**Kick-off: hydraulic subsea manipulator arm**

Our customers are small subsea contractors. They work valves and lift pieces on the seabed from tracked vehicles, and have asked for a six-motion arm that they can overhaul in a workshop with a lathe, a mill and a welder. We expect to build 12 a year. Aim for a build cost of €60,000 each.

**Work.** Lift 100 kg, weighed in air, at full reach, with its centre up to 150 mm ahead of the tool face. The tool face must reach 2.3 m from the slew axis. With that load, on a 15° slope, the arm must still swing against a 1 kN side pull at the tool. It must turn valve stems at 80 N m.

**Motion.** Slew ±80°, tool pitch 100° in all, tool yaw ±50°, tool roll ±100°. Slew, shoulder and elbow must each manage 10°/s, all three together. Every motion must hold its position if oil or power is lost.

**Limits.** No more than 850 kg in air, and no more than 2.7 m high when folded on the vehicle.

**Environment.** Sea water to 2,000 m, with silt, for a week between washdowns. Greasing at washdown is acceptable.

**The vehicle gives us:**
- oil at 21 MPa and 25 L/min: three proportional valve sections, with a pressure setting for each port, and one pressure and return pair
- 24 V DC and RS-485
- a compensator line at 0.5 bar above the sea
- a mounting frame for six M16 bolts, in two rows of three at 118 mm pitch, with the rows 490 mm apart.

**Tools** have a 40 mm spigot, six M10 screws on a 62 mm circle and one 8 mm dowel on the same circle, midway between two screws.

Processes and suppliers are open.

**Design reasoning**

I start with the load. 100 kg is 981 N. If the tool face is to pass 2.3 m from the slew axis, the load's centre ends up about 2.45 m out, so the arm's own weight matters as much as the payload. A single beam of that length can't fold under 2.7 m. I split it into a 1,500 mm boom and a forearm whose wrist axis lies 830 mm along and 265 mm across from the elbow. With the shoulder 865 mm above the feet, the folded height is 865 + 1,500 + 85 = 2,450 mm.

The elbow opens to 140°. The tool face then reaches about 2,440 mm from the shoulder, and 2,590 mm from the slew axis. The payload asks 981 × 2.59 = 2.5 kN m of the shoulder. I estimate 3.2 kN m more for boom, cylinders, forearm and wrist.

**Two boom cylinders on one pin**

Both boom joints get the same cylinder, 80 mm bore and 45 mm rod, lying between two boom plates. At 16 MPa the shoulder's cylinder pushes 5,027 mm² × 16 = 80 kN. Its lever is 119 mm at full reach and 91 mm with the boom at −10°, where 80 × 0.091 = 7.3 kN m before friction, or 6.0 after, faces about 5.5. The weights behind that narrow margin have to be summed from the model. Fully extended, the cylinder is 860 mm from pin to pin. A bare rod of that length would buckle at about 550 kN, against 106 kN at full supply pressure.

At the elbow I weigh a linkage against pushing directly on the forearm. A linkage would even out the leverage, but it adds links, pins and bores. Direct drive leaves only 36 mm of lever at 140°. With 18 MPa, and 9 mm allowed for pin friction, 90 × 0.027 = 2.4 kN m, and the forearm with its load asks about 1.5. The direct drive is enough, and cheaper.

It does rule out a through pin. A 60 mm pin and a 45 mm rod need 52.5 mm between centres, and I have 36. So the elbow turns on two flanged stub pins, and the shoulder uses the same ones. The space between them takes the angle sensors.

Both cylinders hang on one 40 mm anchor pin, one by a fork and one by a tongue. Extending together, they largely cancel on the boom.

The boom is two S355 plates, 15.88 mm thick and 365 mm deep, tied by webs. Through one of its 80 mm windows, the shoulder's 7.3 kN m gives only about 14 MPa of bending, against a yield of 355. Titanium would save mass, but steel keeps to the mass limit on my estimate and the cost aim favours it. The forearm is a channel of 9.53 mm plate. Its cheeks run between the boom plates, and its open side clears the boom's front edge by 3 mm when folded.

**Swinging 160° on a slope**

The side pull asks 1 × 2.59 = 2.6 kN m, and the slope about 1.7 more. One cylinder on a crank loses: at 80° from its middle its lever is down to 17%. I choose a pinion on a hollow column, with a rack on each side. Two 80 mm pistons push at a time, at 8 MPa: 2 × 40.2 × 0.072 = 5.8 kN m, of which I count on 5.2.

One rack at double pressure would give the same torque at twice the tooth load. With two, the root stress is about 40,200 / (60 × 6 × 0.34) = 330 MPa in hardened 42CrMo4, which yields at about 500 in a bar as thick as the column; tooth fatigue is still to be worked out. The forces that push rack and pinion apart cancel on the column. The stroke gives ±90°, with stops 2° further on. A full turn would stretch the drive from 0.88 to about 1.3 m, and nobody asks for it.

The column runs in two bronze bushes about 440 mm apart. The overturning moment of some 6.4 kN m loads each with about 15 kN. The gear case is full of oil and joined to the vehicle's compensator.

**A wrist that fits in the forearm's width**

Pitch needs about 320 N m, too much for a vane unit of this size, so a 40 mm cylinder lies in the forearm and pushes a 135 mm lever. The range is centred on the lever, which keeps at least 65 mm of arm: 6.9 × 0.065 = 450 N m before friction, an estimated 350 after. Port reliefs hold the rod to 7 kN, so a stall at the best lever stays at 950 N m.

Yaw and roll are vane actuators, since cylinders would stick out sideways. Two opposed vanes give the yaw 21 × 26 × (33² − 23²) = 306 N m with no side load. I count on 250 after friction. The load asks most on the slope, with the tool hanging down and turned 60° aside: 981 × 0.24 × sin 75° = 227. The roll needs more swing than two vanes allow. Its single vane gives 200 N m. I allow 90 for friction and count on 100.

The wrist's hub and housings are 316 stainless, and the hub turns in laminate bushes that run in sea water. They need no grease, and they insulate the hub from the pins.

**Making a dozen a year**

No casting or die pays at this volume. Structure is cut from stock plate and welded, then bored. The boom is too long for our mill, so it is welded on mandrels and honed in line. Cylinder barrels are drawn tube. Welding on ports would distort the honed bore, so on the boom and pitch cylinders I screw a flange onto each end, and cap and head bolt to it. That also lets a contractor replace one barrel. The boom cylinders' pins and the rods of these three cylinders are 42CrMo4 under nickel and hard chrome, and the stub pins are 316; pistons and most bushes are turned bronze. Valves, seals, sensors, fittings and zinc anodes are bought.

The wrist's three servo valves sit in an oil-filled box in the forearm. Left on the vehicle, they would send six hoses over the elbow instead of two. Six hoses and one cable loop from the base to the boom. Lines that cross elbow or wrist lie in a loose turn first, so that they flex without pulling.

Assembly starts with the pedestal: racks, barrels, then the column lowered into mesh against a timing mark. Turret, boom and shoulder cylinder follow. Wrist, valve box and forearm are built on the bench and pinned on last. Thirteen nipples take the grease at washdown.

**Check against the memo**

- Payload at full reach: met on calculated torque at shoulder and elbow, 9.5 before friction against 5.7 kN m and 2.4 against 1.5. Pitch and yaw have too little in hand to call met, 350 against 320 N m and 250 against 227, so their friction is to be tested before release.
- Reach: met, 2.59 against 2.3 m.
- Side pull on the slope: met, 5.2 against 4.3 kN m, with slew friction to be tested.
- Valve stems: 100 N m expected against 80; to be tested, because seal friction takes nearly half.
- Slew ±90°, pitch 120° in all, roll ±120°: met against ±80°, 100° and ±100°, each moving by itself.
- Yaw: met, ±60° over the 105° of pitch above −30°. Below that it narrows, to ±30° at −45°, because the roll cover meets a forearm side.
- Speed: met. Slew and shoulder at 10°/s and elbow at 12°/s take at most 22 L/min together. All six motions at full speed would need about 26, so they slow down.
- Holding without oil or power: counterbalance valves hold the three large joints and lock valves the wrist. Yaw and roll aren't shown to hold: leakage past the vane seals is to be tested.
- Mass: not shown yet. About 750 kg estimated and some 25 kg of oil in the gear case leave only 75 kg below the limit of 850, so the pieces must be weighed. Folded height: met, 2.45 against 2.7 m.
- Depth: the sensors are bought for 600 bar, against about 200 at 2,000 m, and the electronics sit in compensated oil. The board under pressure is to be tested, as is a week in silt.
- Vehicle and tool interfaces: met. The wrist board feeds and reads the other five joint sensors at 5 V. A slew sensor of that kind would need 5 V and a signal input from the vehicle, which the memo doesn't offer. So the slew has one for the same depth that runs on 24 V and answers over RS-485, on the same pair as the wrist board and with its own address.
- Overhaul: a lathe, a mill and a welder serve for bushes, pistons and plate. Hard chrome is beyond them, so we must offer plated parts as spares.
- Cost: not costed against €60,000; the parts list needs pricing. Stock plate, shared cylinders and pins, and the direct elbow serve it.

Some weak spots stay open. The controller must keep the pitch at 10° or above within 4° of a folded elbow, stop the elbow 1° short of folded when the boom is lowered, and narrow the yaw below −30°. We have to ask whether the vehicle's can. The cylinder bushes see 69 MPa at full supply pressure, which is high for greased bronze. They are wear parts, and need more length or a harder bronze unless a wear sum clears them.

design.py (build123d, millimetres) builds the pieces and their assembly, and ends with product, the parts list, where each made piece names the folder of its shop programs. Part 1 of 4:

FILE: design.py
"""Crane-style hydraulic subsea manipulator: rack slew, two boom cylinders, three-axis wrist."""
import math
from functools import cache
from types import SimpleNamespace
from typing import NamedTuple

from build123d import *


# Stock plate
T6, T10, T13, T16, T19, T25, T32, T38, T51 = 6.35, 9.53, 12.7, 15.88, 19.05, 25.4, 31.75, 38.1, 50.8
RUN, SLIP, ROD_PLAY, BUSH_PLAY = 0.06, 0.04, 0.1, 0.06  # off a running shaft, a spigot, the column before plating; onto a bush's bore
PLATING, PIN_PLAY = 0.1, 0.08  # off rods, pins and rotors, for 30 um of nickel under 20 um of hard chrome; off a cylinder pin
PRESS = {50: 0.05, 80: 0.06, 120: 0.07, 250: 0.09}  # twice IT7, up to each diameter
LEAD_IN = 0.5
SEAL_CONE, COLUMN_CONE, ROTOR_CONE = 20, 2, 0.6  # where a journal enters its seal: degrees, and depth on the column and on the rotors
LEG_DOWEL_ZONE, BLOCK_DOWEL_ZONE = 0.023, 0.02  # the position of their holes

HEADING, HEADING_MID, SLEW_SWING = -72, -90, 90
ELEVATION, ELEVATION_RANGE = 88, (-10, 90)
OPENING, OPENING_RANGE = 122, (0, 140)
PITCH, PITCH_RANGE, YAW_SWING, ROLL_SWING = 10, (-45, 75), 60, 120
OVERRUN = 2  # from the end of the slew's, yaw's and roll's range to the stop in the actuator
PAYLOAD, PAYLOAD_REACH = 100, 150  # kg, with its centre up to so far ahead of the tool face

# Pedestal
HOUSING_X, HOUSING_Y, HOUSING_FOOT, HOUSING_TOP = 140, 185, 150, 420
FOOT_WIDTH, FOOT_BOLTS, FOOT_BOLT_Y = 90, (-118, 0, 118), 60
GUSSET_X, GUSSET = 80, [(0, 0), (60, 0), (60, 15), (12, 140), (0, 140)]
LEG_SCREWS = [(x, z) for x in (-68, 68) for z in (172, 272)]
LEG_DOWEL, LEG_DOWELS = (20, 30), [(x, 222) for x in (-85, 85)]  # they take the overturning moment in shear
DRUM_D, DRUM_TOP, DRUM_WAY = 440, 605, 190
FILL_PLUG_Z, FILL_PLUG_ANGLE = 568, -70
LID_UNDER = FILL_PLUG_Z + 4  # level with the top of the plug's hole, so that the gear case bleeds fully
FLANGE_D, TURRET_TOP = 480, 655
DISC_Z = TURRET_TOP - T32
LID_TOP, LID_HUB_D, LID_RIM_D, TIMING_MARK_R = 617.6, 260, 418, 170
SEAM = 1

# Slew drive
RACK_Y, RACK_Z, SLEW_BORE, SLEW_BARREL_D = 95, 285, 80, 95
BARREL_START, BARREL_END, BARREL_SEAT = 128, 412, 12
SLEW_CAP, TIE_ROD_AT, TIE_ROD_LENGTH, TIE_ROD_GRIP = 112, 41, 300, 18
BURST_VALVE = (42, 22)
MODULE, TEETH, BACKLASH, FACE_WIDTH, RACK_GAPS = 6, 24, 0.4, 80, 17
PITCH_R = MODULE * TEETH / 2
RACK_D, RACK_BUSH_D, RACK_BUSH_FLANGE, SLEW_PISTON = 76, 86, 4, 40
RACK_PITCH_LINE = RACK_Y - PITCH_R
RACK_TRAVEL = round(PITCH_R * math.radians(SLEW_SWING + OVERRUN), 1)
RACK_HALF = BARREL_END - SLEW_PISTON - RACK_TRAVEL
RACK_SHIFT = PITCH_R * math.radians(HEADING - HEADING_MID)
KEYWAY, GUIDE_SCREW, GUIDE_DOG, GUIDE_SUNK = (12.2, 6), (16, 2, 47), (12, 8), 2  # keep each rack's teeth toward the pinion
STUD = (24, 2, 28)  # diameter, pitch, length: the pistons screw into the racks

# Column and its bearings
TOP_JOURNAL, TOP_SEAT, TOP_BUSH, TOP_BUSH_Z = 180, 200, 35, 570
LOW_JOURNAL, LOW_SEAT, LOW_SEAL_D, LOW_SPIGOT, LOW_FLANGE_D = 100, 112, 120, 140, 200
LOW_FLANGE_Z, LOW_TOP, LOW_BUSH_FLANGE, LOW_BUSH_TOP = 129, 185, 4, 170
LOW_NIPPLE_Z, LOW_NIPPLE_ANGLE = 139, -30
END_FLOAT, SHIM_T = 0.3, 1.9
RETAINER_Z = LOW_FLANGE_Z - LOW_BUSH_FLANGE - END_FLOAT
COLUMN_FOOT = RETAINER_Z + SHIM_T
COLUMN_SHAFT, COLUMN_BORE, COLUMN_SPIGOT, COLUMN_HEAD_Z = 120, 50, 100, 560
THRUST_D, THRUST_BORE, THRUST_T, THRUST_SUNK, THRUST_NIPPLES, SHAFT_SEAL = 260, 204, 5, 2, (232, 2, 130), 10
COLUMN_TOP = DISC_Z + THRUST_SUNK  # it seats on the floor of the disc's recess, like the thrust plate
THRUST_SEAT = COLUMN_TOP - 2 * THRUST_T
RETAINER_D, RETAINER_T, RETAINER_SPIGOT, COVER_FLOOR, COVER_WALL = 132, 20, 6, 14, 8
COVER_Z = RETAINER_Z - RETAINER_T - 1.5
COLUMN_CIRCLE, RETAINER_SCREWS, BEARING_SCREWS, COVER_SCREWS = (138, 12), (80, 4), (170, 6), (176, 3, 30)
COLUMN_DOWEL = (16, 50)  # every third place on the circle: they carry the slew torque

# Base manifold: six lines to the boom, two to the slew caps, two cables
MANIFOLD_DEPTH, MANIFOLD_HALF, MANIFOLD_FOOT, MANIFOLD_HIGH = 45, 145, 155, 60
PORT_PITCH, PORT_IN, PORT_UP, MANIFOLD_SCREW_Z = 28, 20, 25, 204
PORTS_Y = [PORT_PITCH * (k - 4.5) for k in range(10)]
BOOM_PORTS, CABLE_PORTS, SLEW_PORTS = PORTS_Y[:6], PORTS_Y[6:8], PORTS_Y[8:]
JUNCTION = (54, 11, 40, 34, 8.5)  # the pocket behind the connectors: width, from z, to z, depth, corner
SLEW_VALVE, SLEW_VALVE_GRIP, SLEW_VALVE_Y = (45, 56, MANIFOLD_HIGH), 34, -sum(SLEW_PORTS) / 2
SLEW_VALVE_SCREWS = [(SLEW_VALVE_Y + y, z) for y in (-21, 21) for z in (8, 52)]

# Each painted link has its own zinc anodes
ANODE, ANODE_SCREWS, ANODE_WEB, TURRET_ANODE_X, FOREARM_ANODE_X = (150, 40, 20), (-50, 50), 8, -105, 640

# Turret
SHOULDER = (150, 865)
EAR_R, EAR_BACK, EAR_FRONT, EAR_IN = 80, -130, 175, 104.85
EAR_OUT = EAR_IN + T19
EAR_FOOT_WIDTH, EAR_SCREW_Y, EAR_SCREWS = 42, 144, [-105 + 62 * k for k in range(5)]
EAR_DOWEL, EAR_DOWELS = (16, 35), [sum(EAR_SCREWS[:2]) / 2, sum(EAR_SCREWS[-2:]) / 2]
LUG_PIN, LUG_R, LUG_BASE = (SHOULDER[0] + 88, SHOULDER[1] - 98), 45, (120, 230)
SKIRT_SCREWS = (FLANGE_D - T16, 8, 22.5)

# Boom: x to its open front, z from the shoulder to the elbow
BOOM_LENGTH, BOOM_OUT, BOOM_END_R = 1500, 100, 85
BOOM_IN = BOOM_OUT - T16
BOOM_FRONT, BOOM_FRONT_Z, BOOM_BACK, BOOM_BACK_Z = 125, (170, 1430), -240, (178, 1272)
WINDOW_D, WINDOW_X, WINDOWS_Z = 80, -140, [250 + 200 * k for k in range(6)]
ANCHOR = (14, 750)
WEB_X, WEB_LENGTH, WEBS_Z = BOOM_BACK + 10, 180, (290, 750, 1160)
HOSE_WEB_Z, HOSE_WEB_LENGTH, GROMMET_D, GROMMET_AT = 480, 130, 18, (16, 0)
LINE_BAR_D, LINE_BARS = T13, [(-162, 950), (-178, 1190)]  # the lines to the forearm are lashed to them
UNIONS = [(row, s * y) for row, y in ((-30, 16), (0, 42), (30, 58)) for s in (-1, 1)]

# Shoulder and elbow pivots
PIVOT_D, PIVOT_SEAT, PIVOT_FLANGE_D, PIVOT_FLANGE_T, PIVOT_SCREWS = 60, 70, 122, 20, (92, 6)
PIVOT_BOSS_D, PIVOT_BOSS_T, WASHER_D, WASHER_SEAT, PIVOT_REACH = 104, T16, 100, 4, 54.5
END_PLAY = 0.3  # each side; washers and flanges are faced to suit the weldments
SENSOR_CAP_T, SENSOR_CAP_SCREWS = 12, (86, 3)
SENSOR_D, SENSOR_T, CABLE_SLOT = 21.9, 9, (5, 7)  # the slot is open, so that the sensor drops in with its cable
MAGNET_D, MAGNET_T, MAGNET_COVER = 8, 3, 1  # epoxy covers each magnet
PIN_CAP_D, PIN_CAP_T, PIN_CAP_SCREWS = 80, 7, (62, 4)
TANG_D, TANG_SLOT = 36, (48, 12, 3.5)  # each end of a cylinder pin is keyed in its cap
GREASE_STUD, GREASE_WAY, GREASE_GROOVE = (6, 1, 5.5), 3, (3, 0.8)
ANCHOR_BOSS_D, ROD_BOSS_D, SIDE_PLAY = 80, 70, 0.5

# Forearm: x along it from the elbow, z to its closed top
FORE_OUT, FORE_LOW, FORE_TOP, FORE_SEAM = 76.1, 128, 305, 232
CHEEK_IN, FORE_IN = FORE_OUT - T16, FORE_OUT - T10
CHEEK_R, CHEEK_KNEE, CHEEK_CHIN = 80, 190, [(185, 0), (FORE_SEAM, 100)]
ROD_PIN = (107, 39)
CHEEK_SCREWS = [(215.5, 147 + 33 * k) for k in range(5)]
CHEEK_DOWEL, CHEEK_DOWELS = (10, 30), [(x, z + 16.5) for x, z in CHEEK_SCREWS[1::2]]
BULKHEAD_FRONT, BULKHEAD_WINDOW, BULKHEAD_WINDOW_Z = 250, (72, 78), 179
WRIST_AT, FORE_CHAMFER, FORE_TOP_END = (830, 265), [(745, FORE_LOW), (788, 212)], 770
PITCH_ANCHOR, CLEVIS_HIGH, CLEVIS_BASE, CLEVIS_SCREWS = (290, 260), 44, 17, (-20, 20)

# Wrist: x forward from the pitch axis
HUB_R, HUB_HALF, LEVER, LEVER_R, LEVER_HALF, LEVER_KNEE, LEVER_FILLET = 42, 64.5, (-52, -125), 19, 28, -40, 8.5
HUB_FLAT, LEVER_THROAT, LEVER_WEB, HUB_CABLE_WAY, HUB_SCREW_Z = -32, -37.5, (-44, -85), (12, 3), 16
WRIST_PIN_D, WRIST_SEAT, WRIST_BUSH, WRIST_COVER_D, WRIST_COVER_T, WRIST_SCREWS = 30, 36, 24, 88, 15, (64, 4)
LEVER_KNOB, LEVER_STUD = 34, (16, 2, 20)
YAW_X, BARREL_D, BARREL_LENGTH, BLOCK_HIGH, VANE_COVER_T, SQUARE_FROM = 17, 96, 64, 72, 10, 11
YAW_MOUTH = HUB_FLAT - SQUARE_FROM
ROLL_Z = YAW_MOUTH - BARREL_LENGTH - BLOCK_HIGH / 2
TOOL_PLATE, TOOL_NECK_D, TOOL_BACK, TOOL_FACE, TOOL_EDGE_HOLES, BLOCK_SIDE_HOLE = (100, 80), 46, 24, 42, (-38, 38), (-20, -24)
TOOL_PILOT, TOOL_SCREWS, TOOL_DOWEL = 40, (62, 6), (62, 1, 90)


class Vane(NamedTuple):
    """A vane actuator: z outward from the housing's mouth, x toward a barrier."""
    vanes: int
    swing: float
    chamber: float
    hub: float
    journal: float
    length: float
    spigot: float  # of the cover
    bush: float  # length
    square: tuple  # across, corner radius, up to z
    screw: tuple  # in the square: diameter, depth of thread
    dowel: tuple  # two through each barrier: diameter, length
    dowel_at: tuple

    @property
    def floor(self):
        return -self.spigot - self.length

    @property
    def seat(self):
        return self.journal + 2 * VANE_BUSH_WALL

    @property
    def tail(self):
        return self.floor - self.bush - TAIL_OVERHANG

    @property
    def sensor(self):
        return self.tail - HOLDER_PROUD - HOLDER_GAP


# Two opposed vanes give the yaw 306 N m at 21 MPa and no side load; the roll's single vane gives 200, of which friction takes 90
DOUBLE = Vane(vanes=2, swing=YAW_SWING, chamber=66, hub=46, journal=38, length=26, spigot=8.5, bush=12, square=(30, 6, 47), screw=(12, 26), dowel=(4, 40), dowel_at=(28, 5.2))
SINGLE = Vane(vanes=1, swing=ROLL_SWING, chamber=60, hub=40, journal=32, length=38, spigot=10.5, bush=14, square=(25, 5, 30), screw=(10, 24), dowel=(5, 50), dowel_at=(23, 10))
VANE_T, VANE_ROOT, VANE_GAP, VANE_BUSH_WALL, TAIL_OVERHANG, BARRIER_CORNERS = 8, 5.7, 0.1, 2, 6, (6, 2)
TIP_SEAL, SEAL_PROUD, FACE_SEAL_DEPTH, JOURNAL_SEAL, JOURNAL_PLAY = (2, 3.5), 0.3, 1.8, (7.5, 3.2), 0.2
VANE_SEAL_WIDTH, FACE_SEAL_WIDTH = 2.5, 1.5  # narrower than their grooves, which leaves the rubber room to bulge
HOLDER, HOLDER_PROUD, HOLDER_GAP, HOLDER_WAY = (18, 10), 2, 0.5, 20
TAIL_VENT = 4
CROSS_DRILLINGS = (4, (75, 105))  # join the opposite chambers of the yaw: diameter, angles
YAW_COVER_SCREWS, ROLL_COVER_SCREWS = (80, 8, 22.5), [(x, y) for x in (-24, 24) for y in (-37, 37)]
BLOCK_SCREWS, BLOCK_DOWEL, BLOCK_DOWELS = [(8, -38), (8, 38), (-24, -30), (-24, 30)], (8, 16), [(-9, -38), (-9, 38)]
BLOCK_STEP = (56, 10)  # its underside rises behind the chamber, and clears the shoulder cylinder when folded: from the front, by
YAW_FLAT, YAW_FLAT_HIGH, YAW_PORT, ROLL_PORT, VANE_PORT_D = 43.5, 20, (11, -23), (21, -24), 5
ROLL_SEAT, ROLL_SEAT_Y = 18, 43  # the roll's banjos are sunk, so that they never meet the forearm's sides
WRIST_CABLE_ANGLE, ELBOW_CABLE_ANGLE, ROLL_CABLE_SLOT = 55, 60, 12
ROLL_CABLE_X = -32  # where the roll sensor's cable goes down into the block

# Valve box in the forearm, in the forearm's coordinates
BOX_END, BOX_HALF, BOX_LOW, BOX_TOP, BOX_CEILING = 420, 62, 136, 198, 176
POCKET_X, POCKET_HALF, POCKET_R, GASKET_T, GASKET_SET = (274, 406), 50, 8.5, 1.5, 1.25
BOX_SCREWS = [(-50, 163.5), (50, 163.5)]
LID_SCREWS = [(x, y) for x in (285, 325, 365, 405) for y in (-56, 56)] + [(267, y) for y in (-38, -12, 12, 38)] + [(413, y) for y in (-28, 17)]
LID_FILLER, VENTS_Y, VENT_Z = (300, 0), (-27.5, -6.5), 170  # the bleed plug and the relief valve are highest with the forearm raised
GALLERY_Z, TANK_X, PRESSURE_X, WORK_X, WORK_Y, INLET_Y = 186, 352, 368, 382, 8, 46
VALVES_Y, VALVE_SCREWS_X, VALVE_SIZE, VALVE_GRIP = (-32, 0, 32), (342, 395), (64, 31, 33), 19
GLAND_Z, REAR_GLANDS, FRONT_GLANDS, COMPENSATOR_Y = 154, (-24, 0, 24), (-38, -17, 4), 33
BOARD_X, BOARD_SIZE, BOARD_CORNER, BOARD_T, SPACER = 306, (58, 92), 4, 1.6, 6
BOARD_HOLES = [(x, y) for x in (-24, 24) for y in (-41, 41)]
BOARD_PLUGS = {"supply": (-23, 0), "shoulder": (-23, -24), "elbow": (-23, 24), "leak": (0, -41),
               "pitch": (-11, 41), "yaw": (0, 41), "roll": (11, 41),
               "pitch valve": (23, 22), "yaw valve": (23, 0), "roll valve": (23, -22)}
PROBE, PROBE_Z = (24, 3, 6), 141  # leak probe on the pocket's wall

# Ports to ISO 228: major diameter, pitch, stud length
G38, G14, G18 = (16.66, 1.337, 11), (13.16, 1.337, 10), (9.73, 0.907, 7)
GLAND = (12, 1.5, 8)
HOSE_END, ELBOW_HIGH, ELBOW_TAIL, SMALL_END, BANJO_HIGH, BANJO_TAIL, GLAND_TIP = 45, 22, 50, 24, 6.5, 22, 22
PIPE_HIGH, PIPE_TAIL, HOSE_D = 30, 150, 17
HOLDING_VALVE, HOLDING_VALVE_Z, HOLDING_VALVE_GRIP = (44, 64, 96), 108, 33
HOLDING_SCREWS = [(y, z) for y in (-17, 17) for z in (71, 145)]
HOLDING_INLETS = (-14, 14)


class Ram(NamedTuple):
    """A flanged hydraulic cylinder, with no weld on its honed barrel: z from the anchor pin toward the rod eye."""
    bore: float
    tube: float
    rod: float
    closed: float  # pin to pin
    stroke: float
    block: float  # over the corners of cap and flanges
    flats: tuple  # from the axis: front and back, sides
    pad: tuple  # the head is larger, for the port pad on its front: over the corners, from the axis
    cap: tuple
    head: tuple
    spigot: float  # of cap and head, in the barrel; the piston stops on them
    flange: tuple  # thickness, pitch of its thread on the barrel
    screws: tuple  # of each flange: diameter, depth of thread, radius, angles in a quarter
    recess: tuple  # in the cap: diameter, z
    oil_way: tuple  # in the head: diameter, z
    ports: tuple  # z in cap and head
    port: tuple
    seal: tuple  # groove depth, width
    rod_seal: tuple  # outside, width
    wiper: tuple
    thread: tuple  # diameter, pitch, z
    gland: tuple  # diameter, z
    stud: tuple  # diameter, pitch, length
    pin: float
    bush: tuple  # diameter, length
    eye: tuple  # radius, width, neck

    @property
    def floor(self):
        return self.cap[1] + self.spigot

    @property
    def piston(self):
        return self.head[0] - self.spigot - self.floor - self.stroke


MAIN = Ram(bore=80, tube=95, rod=45, closed=642, stroke=218, block=145, flats=(60, 56), pad=(157, 72), cap=(50, 158), head=(447, 525), spigot=14, flange=(32, 2),
           screws=(10, 21, 59, (31, 53)), recess=(60, 110), oil_way=(60, 486), ports=(135, 475), port=G38, seal=(5.5, 4.2), rod_seal=(55, 8), wiper=(55, 7),
           thread=(90, 2, 500), gland=(105, 572), stud=STUD, pin=40, bush=(48, 19), eye=(42.5, T51, 66))
SMALL = Ram(bore=40, tube=50, rod=22, closed=416, stroke=237, block=80, flats=(30, 30), pad=(80, 30), cap=(24, 45), head=(324, 368), spigot=9, flange=(16, 1.5),
            screws=(6, 11, 33, (45,)), recess=(24, 30), oil_way=(30, 339), ports=(35, 333), port=G18, seal=(3.75, 3.2), rod_seal=(26.6, 3.2), wiper=(28, 5),
            thread=(48, 1.5, 348), gland=(56, 378), stud=(12, 1.25, 15), pin=20, bush=(24, 25), eye=(19, T25, 36))
EYE_GAP = MAIN.eye[1] / 2 + SIDE_PLAY
FORK_IN = T38 / 2 + SIDE_PLAY
FORK_GAP = FORK_IN + T19 + SIDE_PLAY
LEVER_SLOT = SMALL.eye[1] + 0.6

# ---------------------------------------------------------------- standard sizes and drawing aids

COARSE = {3: 0.5, 4: 0.7, 5: 0.8, 6: 1, 8: 1.25, 10: 1.5, 12: 1.75, 16: 2}
TAP_DRILL = {3: 2.5, 4: 3.3, 5: 4.2, 6: 5, 8: 6.8, 10: 8.5, 12: 10.2, 16: 14}
FINE_DRILL = {(12, 1.25): 10.8, (12, 1.5): 10.5, (24, 2): 22, G18[:2]: 8.8, G14[:2]: 11.8, G38[:2]: 15.5}
CLEARANCE = {3: 3.4, 4: 4.5, 5: 5.5, 6: 6.6, 8: 9, 10: 11, 12: 13.5, 16: 17.5}
CAP_HEAD = {3: (5.5, 2.5), 4: (7, 3), 5: (8.5, 4), 6: (10, 5), 8: (13, 6), 10: (16, 8), 12: (18, 10), 16: (24, 14)}  # ISO 4762: head, key
COUNTERBORE = {4: (8, 4.5), 5: (10, 5.5), 6: (11, 6.2), 8: (14, 8.5), 10: (17.5, 10.5), 12: (20, 13), 16: (26, 16.5)}
SUNK_HEAD = {5: (11.2, 3), 6: (13.44, 4), 8: (17.92, 5), 10: (22.4, 6)}  # ISO 10642: head, key
POINT = math.tan(math.radians(20))  # height of a 140 degree drill point to its radius
UP, DOWN, AHEAD, BACK, LEFT, RIGHT = (0, 0, 1), (0, 0, -1), (1, 0, 0), (-1, 0, 0), (0, 1, 0), (0, -1, 0)
SIDES = (-1, 1)


def at(point, z=UP, x=None):
    """A place whose z axis points along z."""
    return Location(Plane(origin=point, z_dir=z, x_dir=x or (LEFT if abs(z[0]) > 0.99 else AHEAD if abs(z[0]) < 1e-9 else UP)))


def polar(radius, angle, z=0):
    return (radius * math.cos(math.radians(angle)), radius * math.sin(math.radians(angle)), z)


def circle_of(pattern, z, centre=(0, 0)):
    """Points of a bolt circle (diameter, count, first angle)."""
    diameter, count, first = (*pattern, 0)[:3]
    return [tuple(Vector(polar(diameter / 2, first + 360 * k / count, z)) + Vector(centre)) for k in range(count)]


def tangent(point, centre, radius, side):
    """Where a line from point touches a circle: side 1 keeps the circle on its left."""
    dx, dy = point[0] - centre[0], point[1] - centre[1]
    angle = math.atan2(dy, dx) + side * math.acos(radius / math.hypot(dx, dy))
    return (centre[0] + radius * math.cos(angle), centre[1] + radius * math.sin(angle))


def outline(points, *rounds, plane=Plane.XY):
    """A polygon joined with circles (centre, radius)."""
    if sum(a[0] * b[1] - a[1] * b[0] for a, b in zip(points, points[1:] + points[:1])) < 0:
        points = points[::-1]
    with BuildSketch(plane) as shape:
        Polygon(*points, align=None)
        for centre, radius in rounds:
            with Locations(centre):
                Circle(radius)
    return shape.sketch


def oblong(x0, x1, y0, y1, radius=0, plane=Plane.XY):
    with BuildSketch(plane) as shape, Locations(((x0 + x1) / 2, (y0 + y1) / 2)):
        RectangleRounded(x1 - x0, y1 - y0, radius) if radius else Rectangle(x1 - x0, y1 - y0)
    return shape.sketch


def disc(diameter, bore=0, plane=Plane.XY):
    with BuildSketch(plane) as shape:
        Circle(diameter / 2)
        if bore:
            Circle(bore / 2, mode=Mode.SUBTRACT)
    return shape.sketch


def slot(start, end, width, plane=Plane.XY):
    """Round-ended, between two centres."""
    with BuildSketch(plane) as shape:
        SlotCenterPoint(((start[0] + end[0]) / 2, (start[1] + end[1]) / 2), end[:2], width)
    return shape.sketch


def hexagon(across, z=0):
    with BuildSketch(Plane.XY.offset(z)) as shape:
        RegularPolygon(across / 2, 6, major_radius=False)
    return shape.sketch


class Bore(NamedTuple):
    """A hole: its mouth, the way out of it, and its full diameter and depth."""
    at: tuple
    out: tuple
    d: float
    depth: float
    kind: str = "drill"  # drill, flat (flat-bottomed), tap or fit (H7)
    through: bool = False
    pitch: float = 0
    counterbore: tuple = ()
    countersink: float = 0

    @property
    def core(self):
        """Diameter and depth of the drill that goes first."""
        if self.kind == "tap":
            return FINE_DRILL.get((self.d, self.pitch)) or TAP_DRILL[self.d], self.depth + 2 * self.pitch * (not self.through)
        if self.kind == "fit" and self.d <= 20:
            return self.d - (0.2 if self.d < 13 else 0.5), self.depth + (not self.through)
        return self.d, self.depth

    @property
    def seat(self):
        """Where the screw or fitting bears."""
        return at(self.at, self.out) * Pos(0, 0, -self.counterbore[1] if self.counterbore else 0)

    def cutter(self):
        r, (core, deep) = self.d / 2, self.core
        if self.counterbore:
            mouth = [(self.counterbore[0] / 2, 0), (self.counterbore[0] / 2, -self.counterbore[1]), (r, -self.counterbore[1])]
        else:
            mouth = [(self.countersink / 2, 0), (r, r - self.countersink / 2)] if self.countersink else [(r, 0)]
        end = [(r, -self.depth)] + ([(core / 2, -self.depth), (core / 2, -deep)] if deep > self.depth else [])
        flat = self.through or self.kind == "flat" or self.d > 20 and self.kind == "fit"
        points = [(0, 0), *mouth, *end, (0, -deep - (0 if flat else core / 2 * POINT))]
        return at(self.at, self.out) * Solid.revolve(Face(Wire.make_polygon([(x, 0, z) for x, z in points])), 360, Axis.Z)


def drilled(d, depth, points, out=UP, through=False, kind="drill"):
    return [Bore(p, out, d, depth, kind, through) for p in points]


def tapped(size, depth, points, out=UP, through=False):
    d, pitch = size[:2] if isinstance(size, tuple) else (size, COARSE[size])
    return [Bore(p, out, d, depth, "tap", through, pitch) for p in points]


def stud_hole(stud, point, out=UP):
    return tapped(stud, stud[2] + 1.7 * stud[1], [point], out)


def fitted(d, depth, points, out=UP, through=True):
    return [Bore(p, out, d, depth, "fit", through, countersink=d + 2 * LEAD_IN) for p in points]


def dowel_holes(dowel, points, out=UP):
    """Blind, for half of a dowel (diameter, length)."""
    return fitted(dowel[0], dowel[1] / 2 + 0.5, points, out, through=False)


def screw_holes(size, depth, points, out=UP, head="proud"):
    return [Bore(p, out, CLEARANCE[size], depth, "drill", True, counterbore=COUNTERBORE[size] if head == "counterbored" else (),
                 countersink=SUNK_HEAD[size][0] if head == "countersunk" else 0) for p in points]


def grease_hole(point, out, depth):
    """For a nipple, and on through to a bush."""
    return stud_hole(GREASE_STUD, point, out) + drilled(GREASE_WAY, depth + 1, [point], out, through=True)


class Round(NamedTuple):
    """A turned shape about z. outside and inside: (diameter, up to z) from start; grooves: (diameter, from, to);
    threads: (diameter, pitch, from, to). Every outer corner has a lead-in chamfer, or where it enters a seal one of the cones: (diameter, z, depth).
    sharp: (diameter, z) of the corners that a seal lies across, which are only deburred."""
    start: float
    outside: list
    inside: list = ()
    grooves: list = ()
    threads: list = ()
    chamfer: float = LEAD_IN
    cones: list = ()
    sharp: list = ()

    def is_outside(self, d, z):
        """Whether that diameter lies nearer the outer face than the bore."""
        outer, inner = (next((size for size, to in steps if z < to), 0) for steps in (self.outside, self.inside))
        return not inner or abs(outer - d) < abs(d - inner)

    def section(self):
        """Half the section without its grooves, as (radius, z), up the outside and back down the bore."""
        def wall(steps):
            return [p for (d, to), z in zip(steps, [self.start] + [s[1] for s in steps]) for p in ((d / 2, z), (d / 2, to))]
        corners, points = wall(self.outside) + wall(self.inside or [(0, self.outside[-1][1])])[::-1], []
        for a, b, c in zip(corners[-1:] + corners, corners, corners[1:] + corners[:1]):
            if not b[0] or (2 * b[0], b[1]) in self.sharp or (b[0] - a[0]) * (c[1] - b[1]) <= (b[1] - a[1]) * (c[0] - b[0]):
                points.append(b)
                continue
            size = next((0.7 * t[1] for t in self.threads if t[0] == 2 * b[0] and self.is_outside(t[0], t[2])), self.chamfer)
            size = min(size, 0.4 * math.dist(a, b), 0.4 * math.dist(b, c))
            across, along = next(((depth, depth / math.tan(math.radians(SEAL_CONE))) for d, z, depth in self.cones if (d / 2, z) == b), (size, size))
            points += [tuple(v + (w - v) * (along if n[0] == b[0] else across) / math.dist(b, n) for v, w in zip(b, n)) for n in (a, c)]
        return [p for p, q in zip(points, points[1:] + points[:1]) if math.dist(p, q) > 1e-6]

    def sketch(self):
        with BuildSketch(Plane.XZ) as shape:
            Polygon(*self.section(), align=None)
            for d, z0, z1 in self.grooves:
                outer = self.is_outside(d, (z0 + z1) / 2)
                with Locations((d / 2, z0)):
                    Rectangle(FLANGE_D if outer else d / 2, z1 - z0, align=(Align.MIN if outer else Align.MAX, Align.MIN), mode=Mode.SUBTRACT)
        return shape.sketch


def turn(part, *sizes, **more):
    """Revolves a turned shape, and keeps its sizes for the lathe."""
    part.round = Round(*sizes, **more)
    revolve(part.round.sketch(), Axis.Z)


def drill(part, holes):
    """Cuts the holes, and keeps them and the shape before them for the machines."""
    part.undrilled, part.holes = part.part, holes
    for hole in holes:
        add(hole.cutter(), mode=Mode.SUBTRACT)


class Features(SimpleNamespace):
    def __deepcopy__(self, memo):
        return self


def done(part):
    shape = part.part
    shape.features = Features(round=getattr(part, "round", None), holes=getattr(part, "holes", []), undrilled=getattr(part, "undrilled", shape))
    return shape


def o_ring_groove(sealed, z, cord):
    """A groove on a shaft for an O-ring squeezed by a fifth."""
    return (sealed - 1.6 * cord, z - 0.68 * cord, z + 0.68 * cord)


def bush_sizes(shaft, seat):
    """Bore and outside of a pressed bush, whose bore closes by the interference."""
    tight = next(press for size, press in PRESS.items() if seat <= size)
    return round(shaft + tight + BUSH_PLAY, 2), round(seat + tight, 2)


def laminate_sizes(shaft, seat):
    """The same in phenolic laminate, which is pressed tighter and swells in water."""
    return shaft + 0.25, seat + 0.1


@cache
def plain_ring(bore, outside, length):
    with BuildPart() as part:
        turn(part, 0, [(outside, length)], [(bore, length)])
    return done(part)


@cache
def greased_bush(shaft, seat, end, z, start=0, flange=()):
    """The grease runs round a groove in its back at z, and in through four holes. flange: (diameter, up to z)"""
    (bore, outside), (wide, deep) = bush_sizes(shaft, seat), GREASE_GROOVE
    with BuildPart() as part:
        turn(part, start, [flange] * bool(flange) + [(outside, end)], [(bore, end)], [(seat - 2 * deep, z - wide / 2, z + wide / 2)])
        drill(part, [h for a in range(45, 360, 90) for h in drilled(wide - 0.5, (seat - shaft) / 2 + 1, [polar(outside / 2, a, z)], polar(1, a), through=True)])
    return done(part)


# ---------------------------------------------------------------- pedestal


@cache
def make_leg():
    with BuildPart() as part:
        extrude(oblong(1 - HOUSING_X, HOUSING_X - 1, T19, HOUSING_TOP - 1), T25)
        drill(part, screw_holes(12, T25, [(x, z, T25) for x, z in LEG_SCREWS], head="counterbored") + dowel_holes(LEG_DOWEL, [(*p, 0) for p in LEG_DOWELS], DOWN))
    return done(part)


@cache
def make_foot():
    with BuildPart() as part:
        extrude(oblong(-HOUSING_X, HOUSING_X, -FOOT_WIDTH, 0), T19)
        drill(part, drilled(18, T19, [(x, -FOOT_BOLT_Y, T19) for x in FOOT_BOLTS], through=True))  # M16 bolts into the carrier
    return done(part)


@cache
def make_gusset():
    with BuildPart() as part:
        extrude(outline(GUSSET), T19)
    return done(part)


def tie_rod_points(y, z, face):
    return [(y + a * TIE_ROD_AT, z + b * TIE_ROD_AT, face) for a in SIDES for b in SIDES]


@cache
def make_housing_end():
    racks, seat = [(s * RACK_Y, RACK_Z) for s in SIDES], BARREL_SEAT + RACK_BUSH_FLANGE
    with BuildPart() as part:
        extrude(oblong(-HOUSING_Y, HOUSING_Y, HOUSING_FOOT, HOUSING_TOP - T19), T32)
        drill(part, fitted(SLEW_BARREL_D, seat, [(*p, T32) for p in racks], through=False)
              + fitted(RACK_BUSH_D, T32 - seat, [(*p, T32 - seat) for p in racks])
              + tapped(12, TIE_ROD_GRIP + 3, [q for p in racks for q in tie_rod_points(*p, T32)])
              + tapped(10, 18, [(y, MANIFOLD_SCREW_Z, T32) for y in ANODE_SCREWS])
              + tapped(G38, T32, [(0, RACK_Z, T32)], through=True))  # the gear case's port
    return done(part)


@cache
def make_housing_side():
    with BuildPart() as part:
        extrude(oblong(T32 - HOUSING_X, HOUSING_X - T32, HOUSING_FOOT, HOUSING_TOP - T19), T25)
        drill(part, tapped(12, 15.5, [(x, z, T25) for x, z in LEG_SCREWS]) + dowel_holes(LEG_DOWEL, [(*p, T25) for p in LEG_DOWELS])
              + tapped(GUIDE_SCREW, T25, [(0, RACK_Z, T25)], through=True))
    return done(part)


@cache
def make_housing_floor():
    """Lies with its machined face down"""
    with BuildPart() as part:
        extrude(oblong(T32 - HOUSING_X, HOUSING_X - T32, T25 - HOUSING_Y, HOUSING_Y - T25), T25)
        drill(part, fitted(LOW_SPIGOT, T25, [(0, 0, T25)]) + tapped(12, 15, circle_of(BEARING_SCREWS, T25)))
    return done(part)


@cache
def make_housing_roof():
    with BuildPart() as part:
        extrude(oblong(-HOUSING_X, HOUSING_X, -HOUSING_Y, HOUSING_Y), T19)
        extrude(disc(DRUM_WAY), T19, mode=Mode.SUBTRACT)
    return done(part)


@cache
def make_drum_floor():
    with BuildPart() as part:
        extrude(disc(DRUM_D, DRUM_WAY + 30), T13)
    return done(part)


def hoop(diameter, wall, height):
    """The section of a rolled hoop whose welded seam lies at +x."""
    return oblong(diameter / 2 - wall, diameter / 2, 0, height, plane=Plane.XZ.rotated((0, 0, seam_angle(diameter) / 2)))


def seam_angle(diameter):
    return math.degrees(2 * SEAM / diameter)


@cache
def make_drum_shell():
    plug, foot = FILL_PLUG_ANGLE - 90, HOUSING_TOP + T13
    with BuildPart() as part:
        revolve(hoop(DRUM_D, T13, DRUM_TOP - foot), Axis.Z, 360 - seam_angle(DRUM_D))
        drill(part, tapped(G18, T13 + 1, [polar(DRUM_D / 2, plug, FILL_PLUG_Z - foot)], polar(1, plug), through=True))
    return done(part)


@cache
def make_drum_lid():
    """Rests on the shell, and carries the upper column bush, its seal and the thrust ring.
    The column is lowered into mesh with both racks blown to their stops and one of its dowels over the timing mark"""
    with BuildPart() as part:
        turn(part, LID_TOP - T51 + 1, [(LID_HUB_D, LID_UNDER), (DRUM_D - 2 * T13 - 0.4, DRUM_TOP), (LID_RIM_D, LID_TOP)], [(TOP_JOURNAL + 4, TOP_BUSH_Z), (TOP_SEAT - 2, LID_TOP)])
        drill(part, fitted(THRUST_D + 0.2, LID_TOP - THRUST_SEAT, [(0, 0, LID_TOP)], through=False)
              + fitted(TOP_SEAT, THRUST_SEAT - TOP_BUSH_Z, [(0, 0, THRUST_SEAT)], through=False)
              + drilled(6, 2, [polar(TIMING_MARK_R, HEADING_MID + SLEW_SWING + OVERRUN, LID_TOP)]))
    return done(part)


@cache
def make_base_manifold():
    """x out from the housing, z up. Each line comes in at the face and leaves downward.
    The cables' cores are soldered to the connectors in the pocket at the back, which is then filled with epoxy."""
    (wide, low, high, deep, corner), middle = JUNCTION, -sum(CABLE_PORTS) / 2
    under, face = lambda ports: [(PORT_IN, -y, 0) for y in ports], lambda ports: [(MANIFOLD_DEPTH, -y, PORT_UP) for y in ports]
    oil = BOOM_PORTS + SLEW_PORTS
    with BuildPart() as part:
        extrude(oblong(0, MANIFOLD_DEPTH, -MANIFOLD_HALF, MANIFOLD_HALF), MANIFOLD_HIGH)
        extrude(oblong(middle - wide / 2, middle + wide / 2, low, high, corner, Plane.YZ), deep, mode=Mode.SUBTRACT)
        drill(part, screw_holes(10, MANIFOLD_DEPTH, [(MANIFOLD_DEPTH, y, MANIFOLD_SCREW_Z - MANIFOLD_FOOT) for y in ANODE_SCREWS], AHEAD)
              + tapped(G38, G38[2] + 2.5, under(oil), DOWN) + drilled(9, PORT_UP + 4, under(oil), DOWN)
              + tapped(G38, G38[2] + 2.5, face(BOOM_PORTS), AHEAD) + drilled(9, MANIFOLD_DEPTH - PORT_IN + 4, face(oil), AHEAD)
              + tapped(6, 12.5, [(MANIFOLD_DEPTH, y, z) for y, z in SLEW_VALVE_SCREWS], AHEAD)
              + tapped(GLAND, low, under(CABLE_PORTS), DOWN, through=True) + tapped(GLAND, MANIFOLD_DEPTH - deep, face(CABLE_PORTS), AHEAD, through=True))
    return done(part)


# ---------------------------------------------------------------- slew drive


def tooth_gap():
    """One involute gap of the pinion, half a pitch past +x."""
    base, root, tip = PITCH_R * math.cos(math.radians(20)), PITCH_R - 1.25 * MODULE, PITCH_R + MODULE + 1

    def flank(r, side):
        roll = math.acos(min(base / r, 1))
        half = (math.pi * MODULE + 2 * BACKLASH) / (4 * PITCH_R) + math.tan(roll) - roll - math.tan(math.radians(20)) + math.radians(20)
        return polar(r, 180 / TEETH + side * math.degrees(half))[:2]
    with BuildSketch(Plane.XY.offset(RACK_Z - FACE_WIDTH / 2)) as shape:
        with BuildLine():
            for side in SIDES:
                Line(flank(root, side), flank(base, side))
                Spline([flank(base + (tip - base) * (k / 6) ** 1.5, side) for k in range(7)])
            ThreePointArc(flank(root, -1), flank(root, 0), flank(root, 1))
            Line(flank(tip, -1), flank(tip, 1))
        make_face()
        fillet(shape.vertices().sort_by_distance((0, 0, 0))[:2], 0.45 * MODULE)
    return shape.sketch


def column_circle(z):
    """The places of the eight screws and the four dowels."""
    points = circle_of(COLUMN_CIRCLE, z)
    return [p for k, p in enumerate(points) if k % 3], points[::3]


@cache
def make_column():
    teeth, (screws, dowels) = (RACK_Z - FACE_WIDTH / 2, RACK_Z + FACE_WIDTH / 2), column_circle(COLUMN_TOP)
    low, top = LOW_JOURNAL - ROD_PLAY, TOP_JOURNAL - ROD_PLAY
    with BuildPart() as part:
        turn(part, COLUMN_FOOT, [(low, LOW_TOP + 10), (COLUMN_SHAFT, teeth[0]), (2 * (PITCH_R + MODULE), COLUMN_HEAD_Z),
                                 (top, COLUMN_TOP), (COLUMN_SPIGOT - ROD_PLAY, COLUMN_TOP + 8)],
             [(COLUMN_BORE, COLUMN_TOP + 8)], [(COLUMN_SHAFT, teeth[1], COLUMN_HEAD_Z)], chamfer=1,
             cones=[(low, COLUMN_FOOT, COLUMN_CONE), (top, COLUMN_HEAD_Z, COLUMN_CONE)])
        gap = tooth_gap()
        extrude([gap.face().rotate(Axis.Z, 360 * k / TEETH) for k in range(TEETH)], FACE_WIDTH, dir=UP, mode=Mode.SUBTRACT)
        drill(part, tapped(16, 29, screws) + dowel_holes(COLUMN_DOWEL, dowels) + tapped(10, 18, circle_of(RETAINER_SCREWS, COLUMN_FOOT), DOWN))
    return done(part)


@cache
def make_rack():
    """Teeth toward +x, a gap in the middle, and a keyway along its back."""
    slope, pitch = math.tan(math.radians(20)), math.pi * MODULE
    gap = [(RACK_PITCH_LINE + h, side * (pitch / 4 + h * slope)) for side, h in ((-1, -1.25 * MODULE), (-1, MODULE), (1, MODULE), (1, -1.25 * MODULE))]
    with BuildSketch(Plane.XZ) as space:
        add(outline(gap))
        fillet(space.vertices().group_by(Axis.X)[0], 0.25 * MODULE)
    with BuildPart() as part:
        turn(part, -RACK_HALF, [(RACK_D - RUN, RACK_HALF)], chamfer=1)
        extrude(oblong(RACK_PITCH_LINE + MODULE, RACK_D, -RACK_D, RACK_D), RACK_HALF, both=True, mode=Mode.SUBTRACT)
        extrude([Pos(0, 0, pitch * (k - RACK_GAPS // 2)) * space.sketch.face() for k in range(RACK_GAPS)], RACK_D, both=True, mode=Mode.SUBTRACT)
        extrude(oblong(-RACK_D, KEYWAY[1] - RACK_D / 2, -KEYWAY[0] / 2, KEYWAY[0] / 2), RACK_HALF, both=True, mode=Mode.SUBTRACT)
        drill(part, [h for s in SIDES for h in stud_hole(STUD, (0, 0, s * RACK_HALF), (0, 0, s))])
    return done(part)


def piston_groove(c, middle):
    return (c.bore - 2 * c.seal[0], middle - c.seal[1] / 2, middle + c.seal[1] / 2)


def spanner_holes(diameter, z, out):
    return drilled(6 if diameter > 40 else 4, 5, circle_of((0.65 * diameter, 2), z), out)


@cache
def make_slew_piston():
    d, pitch, length = STUD
    with BuildPart() as part:
        turn(part, -length, [(d, 0), (SLEW_BORE - 0.1, SLEW_PISTON)], (),
             [piston_groove(MAIN, SLEW_PISTON / 2), (d - 1.5 * pitch, -2 * pitch, 0)], [(d, pitch, -length, -2 * pitch)], chamfer=1)
        drill(part, spanner_holes(SLEW_BORE, SLEW_PISTON, UP))
    return done(part)


BARREL_RINGS = (BARREL_SEAT / 2, BARREL_END - BARREL_START - BARREL_SEAT / 2)


@cache
def make_slew_barrel():
    length = BARREL_END - BARREL_START
    with BuildPart() as part:
        turn(part, 0, [(SLEW_BARREL_D - RUN, length)], [(SLEW_BORE, length)], [o_ring_groove(SLEW_BARREL_D, z, 2.5) for z in BARREL_RINGS], chamfer=1)
    return done(part)


@cache
def make_slew_cap():
    """The barrel's seat is on top, the port underneath."""
    floor = T38 - BARREL_SEAT
    with BuildPart() as part:
        extrude(oblong(-SLEW_CAP / 2, SLEW_CAP / 2, -SLEW_CAP / 2, SLEW_CAP / 2, 10), T38)
        drill(part, fitted(SLEW_BARREL_D, BARREL_SEAT, [(0, 0, T38)], through=False) + screw_holes(12, T38, tie_rod_points(0, 0, 0), DOWN, "counterbored")
              + drilled(40, 3, [(0, 0, floor)], kind="flat") + tapped(G38, floor - 3, [(0, 0, floor - 3)], through=True))
    return done(part)


@cache
def make_rack_bush():
    length, (bore, outside) = BARREL_START - HOUSING_X + T32, bush_sizes(RACK_D, RACK_BUSH_D)
    with BuildPart() as part:
        turn(part, -length, [(outside, -RACK_BUSH_FLANGE), (SLEW_BARREL_D - 1, 0)], [(bore, 0)])
    return done(part)


def make_column_bush():
    return plain_ring(*bush_sizes(TOP_JOURNAL, TOP_SEAT), TOP_BUSH)


def make_thrust_ring():
    return plain_ring(THRUST_BORE, THRUST_D, THRUST_T)


@cache
def make_thrust_plate():
    """The stainless face that runs on the thrust ring, with the two ways for its grease."""
    with BuildPart() as part:
        turn(part, 0, [(THRUST_D, THRUST_T)], [(THRUST_BORE, THRUST_T)])
        drill(part, drilled(5, THRUST_T, circle_of(THRUST_NIPPLES, THRUST_T), through=True))
    return done(part)


@cache
def make_end_shim():
    """Under the column's foot; its thickness is picked on assembly to leave the end float."""
    with BuildPart() as part:
        extrude(disc(LOW_JOURNAL - 2, COLUMN_BORE + 0.5), SHIM_T)
        with Locations(circle_of(RETAINER_SCREWS, SHIM_T)):
            Hole(CLEARANCE[10] / 2)
    return done(part)


def make_foot_bush():
    """It lies under the seal, outside the oil."""
    return greased_bush(LOW_JOURNAL, LOW_SEAT, LOW_BUSH_TOP, LOW_NIPPLE_Z, LOW_FLANGE_Z - LOW_BUSH_FLANGE, (RETAINER_D, LOW_FLANGE_Z))


LOW_RING_Z, LOW_SEAL_Z = HOUSING_FOOT + T25 / 2, LOW_TOP - SHAFT_SEAL - 3


@cache
def make_bearing_housing():
    nipple, out = polar(LOW_FLANGE_D / 2, LOW_NIPPLE_ANGLE, LOW_NIPPLE_Z), polar(1, LOW_NIPPLE_ANGLE)
    with BuildPart() as part:
        turn(part, LOW_FLANGE_Z, [(LOW_FLANGE_D, HOUSING_FOOT), (LOW_SPIGOT - RUN, LOW_TOP)],
             [(LOW_SEAT, LOW_TOP)], [o_ring_groove(LOW_SPIGOT, LOW_RING_Z, 2.5), (LOW_SEAL_D, LOW_SEAL_Z, LOW_SEAL_Z + SHAFT_SEAL)])
        drill(part, screw_holes(12, HOUSING_FOOT - LOW_FLANGE_Z, circle_of(BEARING_SCREWS, LOW_FLANGE_Z), DOWN, "counterbored")
              + tapped(8, 14, circle_of(COVER_SCREWS, LOW_FLANGE_Z), DOWN)
              + stud_hole(GREASE_STUD, nipple, out) + drilled(TAP_DRILL[GREASE_STUD[0]], (LOW_FLANGE_D - LOW_SEAT) / 2 + 1, [nipple], out, through=True))
    return done(part)


def magnet_pocket(z, out):
    return drilled(MAGNET_D + 0.1, MAGNET_T + MAGNET_COVER, [(0, 0, z)], out, kind="flat")


@cache
def make_retainer():
    """Holds the column down, drains its bore and carries the slew magnet."""
    with BuildPart() as part:
        turn(part, -RETAINER_T, [(RETAINER_D, 0), (COLUMN_BORE - 0.2, RETAINER_SPIGOT)])
        drill(part, screw_holes(10, RETAINER_T, circle_of(RETAINER_SCREWS, -RETAINER_T), DOWN, "counterbored")
              + magnet_pocket(-RETAINER_T, DOWN) + drilled(6, RETAINER_T + RETAINER_SPIGOT, [(14, 14, -RETAINER_T)], DOWN, through=True))
    return done(part)


@cache
def make_bottom_cover():
    room, flange = RETAINER_D + 8, LOW_FLANGE_Z - COVER_WALL
    with BuildPart() as part:
        turn(part, COVER_Z - COVER_FLOOR, [(room + 2 * COVER_WALL, flange), (LOW_FLANGE_D, LOW_FLANGE_Z)],
             [(8, COVER_Z - SENSOR_T), (SENSOR_D + 0.1, COVER_Z), (room, LOW_FLANGE_Z)])
        drill(part, screw_holes(8, COVER_WALL, circle_of(COVER_SCREWS, flange), DOWN)
              + drilled(6, COVER_FLOOR, [(50, 0, COVER_Z - COVER_FLOOR)], DOWN, through=True))  # drain
    return done(part)


# ---------------------------------------------------------------- turret


@cache
def make_turret_disc():
    screws, dowels = column_circle(T32)
    with BuildPart() as part:
        extrude(disc(FLANGE_D), T32)
        drill(part, fitted(COLUMN_SPIGOT, T32, [(0, 0, T32)]) + screw_holes(16, T32, screws) + fitted(COLUMN_DOWEL[0], T32, dowels)
              + screw_holes(8, T32, circle_of(SKIRT_SCREWS, T32)) + tapped(16, T32, [(x, s * EAR_SCREW_Y, T32) for x in EAR_SCREWS for s in SIDES], through=True)
              + dowel_holes(EAR_DOWEL, [(x, s * EAR_SCREW_Y, T32) for x in EAR_DOWELS for s in SIDES])
              + fitted(THRUST_D + 0.2, THRUST_SUNK, [(0, 0, 0)], DOWN, through=False)
              + tapped(GREASE_STUD, 8, circle_of(THRUST_NIPPLES, T32)) + drilled(5, T32, circle_of(THRUST_NIPPLES, T32), through=True)
              + tapped(10, 15, [(TURRET_ANODE_X, y, T32) for y in ANODE_SCREWS]))
    return done(part)


@cache
def make_turret_skirt():
    """Keeps silt off the thrust ring."""
    with BuildPart() as part:
        revolve(hoop(FLANGE_D, T16, T38), Axis.Z, 360 - seam_angle(FLANGE_D))
        drill(part, tapped(8, 16, circle_of(SKIRT_SCREWS, T38)))
    return done(part)


@cache
def make_ear():
    heel = (EAR_BACK, TURRET_TOP + T25)
    with BuildPart() as part:
        extrude(outline([heel, (EAR_BACK, TURRET_TOP), (EAR_FRONT, TURRET_TOP), (EAR_FRONT, SHOULDER[1]), tangent(heel, SHOULDER, EAR_R, -1)], (SHOULDER, EAR_R)), T19)
        drill(part, fitted(PIVOT_D, T19, [(*SHOULDER, T19)]) + tapped(10, T19, circle_of(PIVOT_SCREWS, T19, SHOULDER), through=True))
    return done(part)


@cache
def make_ear_foot():
    with BuildPart() as part:
        extrude(oblong(EAR_BACK, EAR_SCREWS[0] + EAR_SCREWS[-1] - EAR_BACK, 0, EAR_FOOT_WIDTH), T25)
        drill(part, screw_holes(16, T25, [(x, EAR_SCREW_Y - EAR_OUT, T25) for x in EAR_SCREWS], head="counterbored")
              + dowel_holes(EAR_DOWEL, [(x, EAR_SCREW_Y - EAR_OUT, 0) for x in EAR_DOWELS], DOWN))
    return done(part)

def pin_seat(centre, thickness):
    """The bore of a cylinder pin, with the screw holes of its cap."""
    return fitted(MAIN.pin, thickness, [(*centre, thickness)]) + tapped(6, thickness, circle_of(PIN_CAP_SCREWS, thickness, centre), through=True)


@cache
def make_lug():
    back, front = ((x, TURRET_TOP) for x in LUG_BASE)
    with BuildPart() as part:
        extrude(outline([back, front, tangent(front, LUG_PIN, LUG_R, 1), tangent(back, LUG_PIN, LUG_R, -1)], (LUG_PIN, LUG_R)), T25)
        drill(part, pin_seat(LUG_PIN, T25))
    return done(part)


# ---------------------------------------------------------------- boom and pivots


@cache
def make_boom_plate():
    """Its bores are honed in line, and their edges broken by hand; bushes and pins bring their own lead-in."""
    foot, tip = (0, 0), (0, BOOM_LENGTH)
    holes = (fitted(PIVOT_SEAT, T16, [(*foot, T16)]) + pin_seat(ANCHOR, T16) + fitted(PIVOT_D, T16, [(*tip, T16)])
             + tapped(10, T16, circle_of(PIVOT_SCREWS, T16, tip), through=True))
    front, back = [(BOOM_FRONT, z) for z in BOOM_FRONT_Z], [(BOOM_BACK, z) for z in BOOM_BACK_Z]
    with BuildPart() as part:
        extrude(outline([tangent(front[0], foot, BOOM_END_R, -1), *front, tangent(front[1], tip, BOOM_END_R, 1), tangent(back[1], tip, BOOM_END_R, -1),
                         *back[::-1], tangent(back[0], foot, BOOM_END_R, 1)], (foot, BOOM_END_R), (tip, BOOM_END_R)), T16)
        with Locations([(WINDOW_X, z, T16) for z in WINDOWS_Z]):
            Hole(WINDOW_D / 2)
        drill(part, [h._replace(countersink=0) for h in holes])
    return done(part)


@cache
def make_boom_web():
    """Ties the plates together along their backs and carries an anode"""
    with BuildPart() as part:
        extrude(oblong(-WEB_LENGTH / 2, WEB_LENGTH / 2, -BOOM_IN, BOOM_IN), T13)
        drill(part, tapped(10, T13, [(x, 0, T13) for x in ANODE_SCREWS], through=True))
    return done(part)


@cache
def make_hose_web():
    with BuildPart() as part:
        extrude(oblong(-HOSE_WEB_LENGTH / 2, HOSE_WEB_LENGTH / 2, -BOOM_IN, BOOM_IN), T25)
        drill(part, tapped(G38, T25, [(*p, T25) for p in UNIONS], through=True) + drilled(GROMMET_D, T25, [(*GROMMET_AT, T25)], through=True))
    return done(part)


@cache
def make_line_bar():
    with BuildPart() as part:
        extrude(disc(LINE_BAR_D), BOOM_IN, both=True)
    return done(part)


@cache
def make_pivot_boss():
    with BuildPart() as part:
        turn(part, 0, [(PIVOT_BOSS_D, PIVOT_BOSS_T)], [(PIVOT_SEAT - 0.6, PIVOT_BOSS_T)])
        drill(part, fitted(PIVOT_SEAT, PIVOT_BOSS_T, [(0, 0, PIVOT_BOSS_T)]) + tapped(5, 11, circle_of(SENSOR_CAP_SCREWS, PIVOT_BOSS_T))
              + grease_hole((-PIVOT_BOSS_D / 2, 0, PIVOT_BOSS_T / 2), BACK, (PIVOT_BOSS_D - PIVOT_SEAT) / 2))
    return done(part)


def pin_boss(diameter, length):
    with BuildPart() as part:
        turn(part, 0, [(diameter, length)], [(MAIN.pin - 0.6, length)])
        drill(part, fitted(MAIN.pin, length, [(0, 0, length)]))
    return done(part)


@cache
def make_anchor_boss():
    return pin_boss(ANCHOR_BOSS_D, BOOM_IN - FORK_GAP)


@cache
def make_rod_boss():
    return pin_boss(ROD_BOSS_D, CHEEK_IN - EYE_GAP)


def stub_pin(diameter, reach, flange_d, flange_t, screw, pattern):
    with BuildPart() as part:
        turn(part, -reach, [(diameter - SLIP, 0), (flange_d, flange_t)], chamfer=1)
        drill(part, screw_holes(screw, flange_t, circle_of(pattern, flange_t), head="counterbored") + magnet_pocket(-reach, DOWN))
    return done(part)


@cache
def make_pivot_pin():
    return stub_pin(PIVOT_D, PIVOT_REACH, PIVOT_FLANGE_D, PIVOT_FLANGE_T, 10, PIVOT_SCREWS)


def make_pivot_bush():
    """It stands out of its plate, and the thrust washer is pressed on there."""
    return greased_bush(PIVOT_D, PIVOT_SEAT, PIVOT_BOSS_T + T16 + WASHER_SEAT, PIVOT_BOSS_T / 2)


def make_shoulder_washer():
    return plain_ring(PIVOT_SEAT, WASHER_D, EAR_IN - BOOM_OUT - END_PLAY)


def make_elbow_washer():
    return plain_ring(PIVOT_SEAT, WASHER_D, BOOM_IN - FORE_OUT - END_PLAY)


@cache
def make_sensor_cap():
    """Closes the inner end of a pivot and holds its angle sensor; the cable leaves toward -x"""
    with BuildPart() as part:
        turn(part, 0, [(WASHER_D, SENSOR_CAP_T)], [(SENSOR_D + 0.1, SENSOR_T), (0, SENSOR_CAP_T)])
        extrude(slot((0, 0), (-WASHER_D / 2, 0), CABLE_SLOT[0]), CABLE_SLOT[1], mode=Mode.SUBTRACT)
        drill(part, screw_holes(5, SENSOR_CAP_T, circle_of(SENSOR_CAP_SCREWS, SENSOR_CAP_T), head="counterbored"))
    return done(part)


def cylinder_pin(half):
    """A tang at each end keeps it from turning in the plates."""
    shoulder, (_, wide, high) = half - 0.2, TANG_SLOT
    with BuildPart() as part:
        turn(part, -shoulder - high, [(TANG_D, -shoulder), (MAIN.pin - PLATING - PIN_PLAY, shoulder), (TANG_D, shoulder + high)], chamfer=1)
        with BuildSketch(Plane.XY.offset(shoulder), Plane.XY.offset(-shoulder - high)):
            Circle(MAIN.pin)
            Rectangle(MAIN.pin, wide - 0.3, mode=Mode.SUBTRACT)
        extrude(amount=high, mode=Mode.SUBTRACT)
    return done(part)


@cache
def make_anchor_pin():
    return cylinder_pin(BOOM_OUT)


@cache
def make_lug_pin():
    return cylinder_pin(EYE_GAP + T25)


@cache
def make_rod_pin():
    return cylinder_pin(FORE_OUT)


@cache
def make_pin_cap():
    with BuildPart() as part:
        turn(part, 0, [(PIN_CAP_D, PIN_CAP_T)])
        with BuildSketch():
            SlotOverall(*TANG_SLOT[:2])
        extrude(amount=TANG_SLOT[2], mode=Mode.SUBTRACT)
        drill(part, screw_holes(6, PIN_CAP_T, circle_of(PIN_CAP_SCREWS, PIN_CAP_T), head="countersunk"))
    return done(part)


def make_lug_cap():
    return make_pin_cap()


# ---------------------------------------------------------------- cylinders: MAIN for shoulder and elbow, SMALL for the wrist


def block_flats(c, z0, front=None):
    """All that lies outside the four flats of a cap, head or flange."""
    deep, half = c.flats
    with BuildSketch(Plane.XY.offset(z0)) as shape:
        Rectangle(2 * c.block, 2 * c.block)
        add(oblong(-deep, front or deep, -half, half), mode=Mode.SUBTRACT)
    return shape.sketch
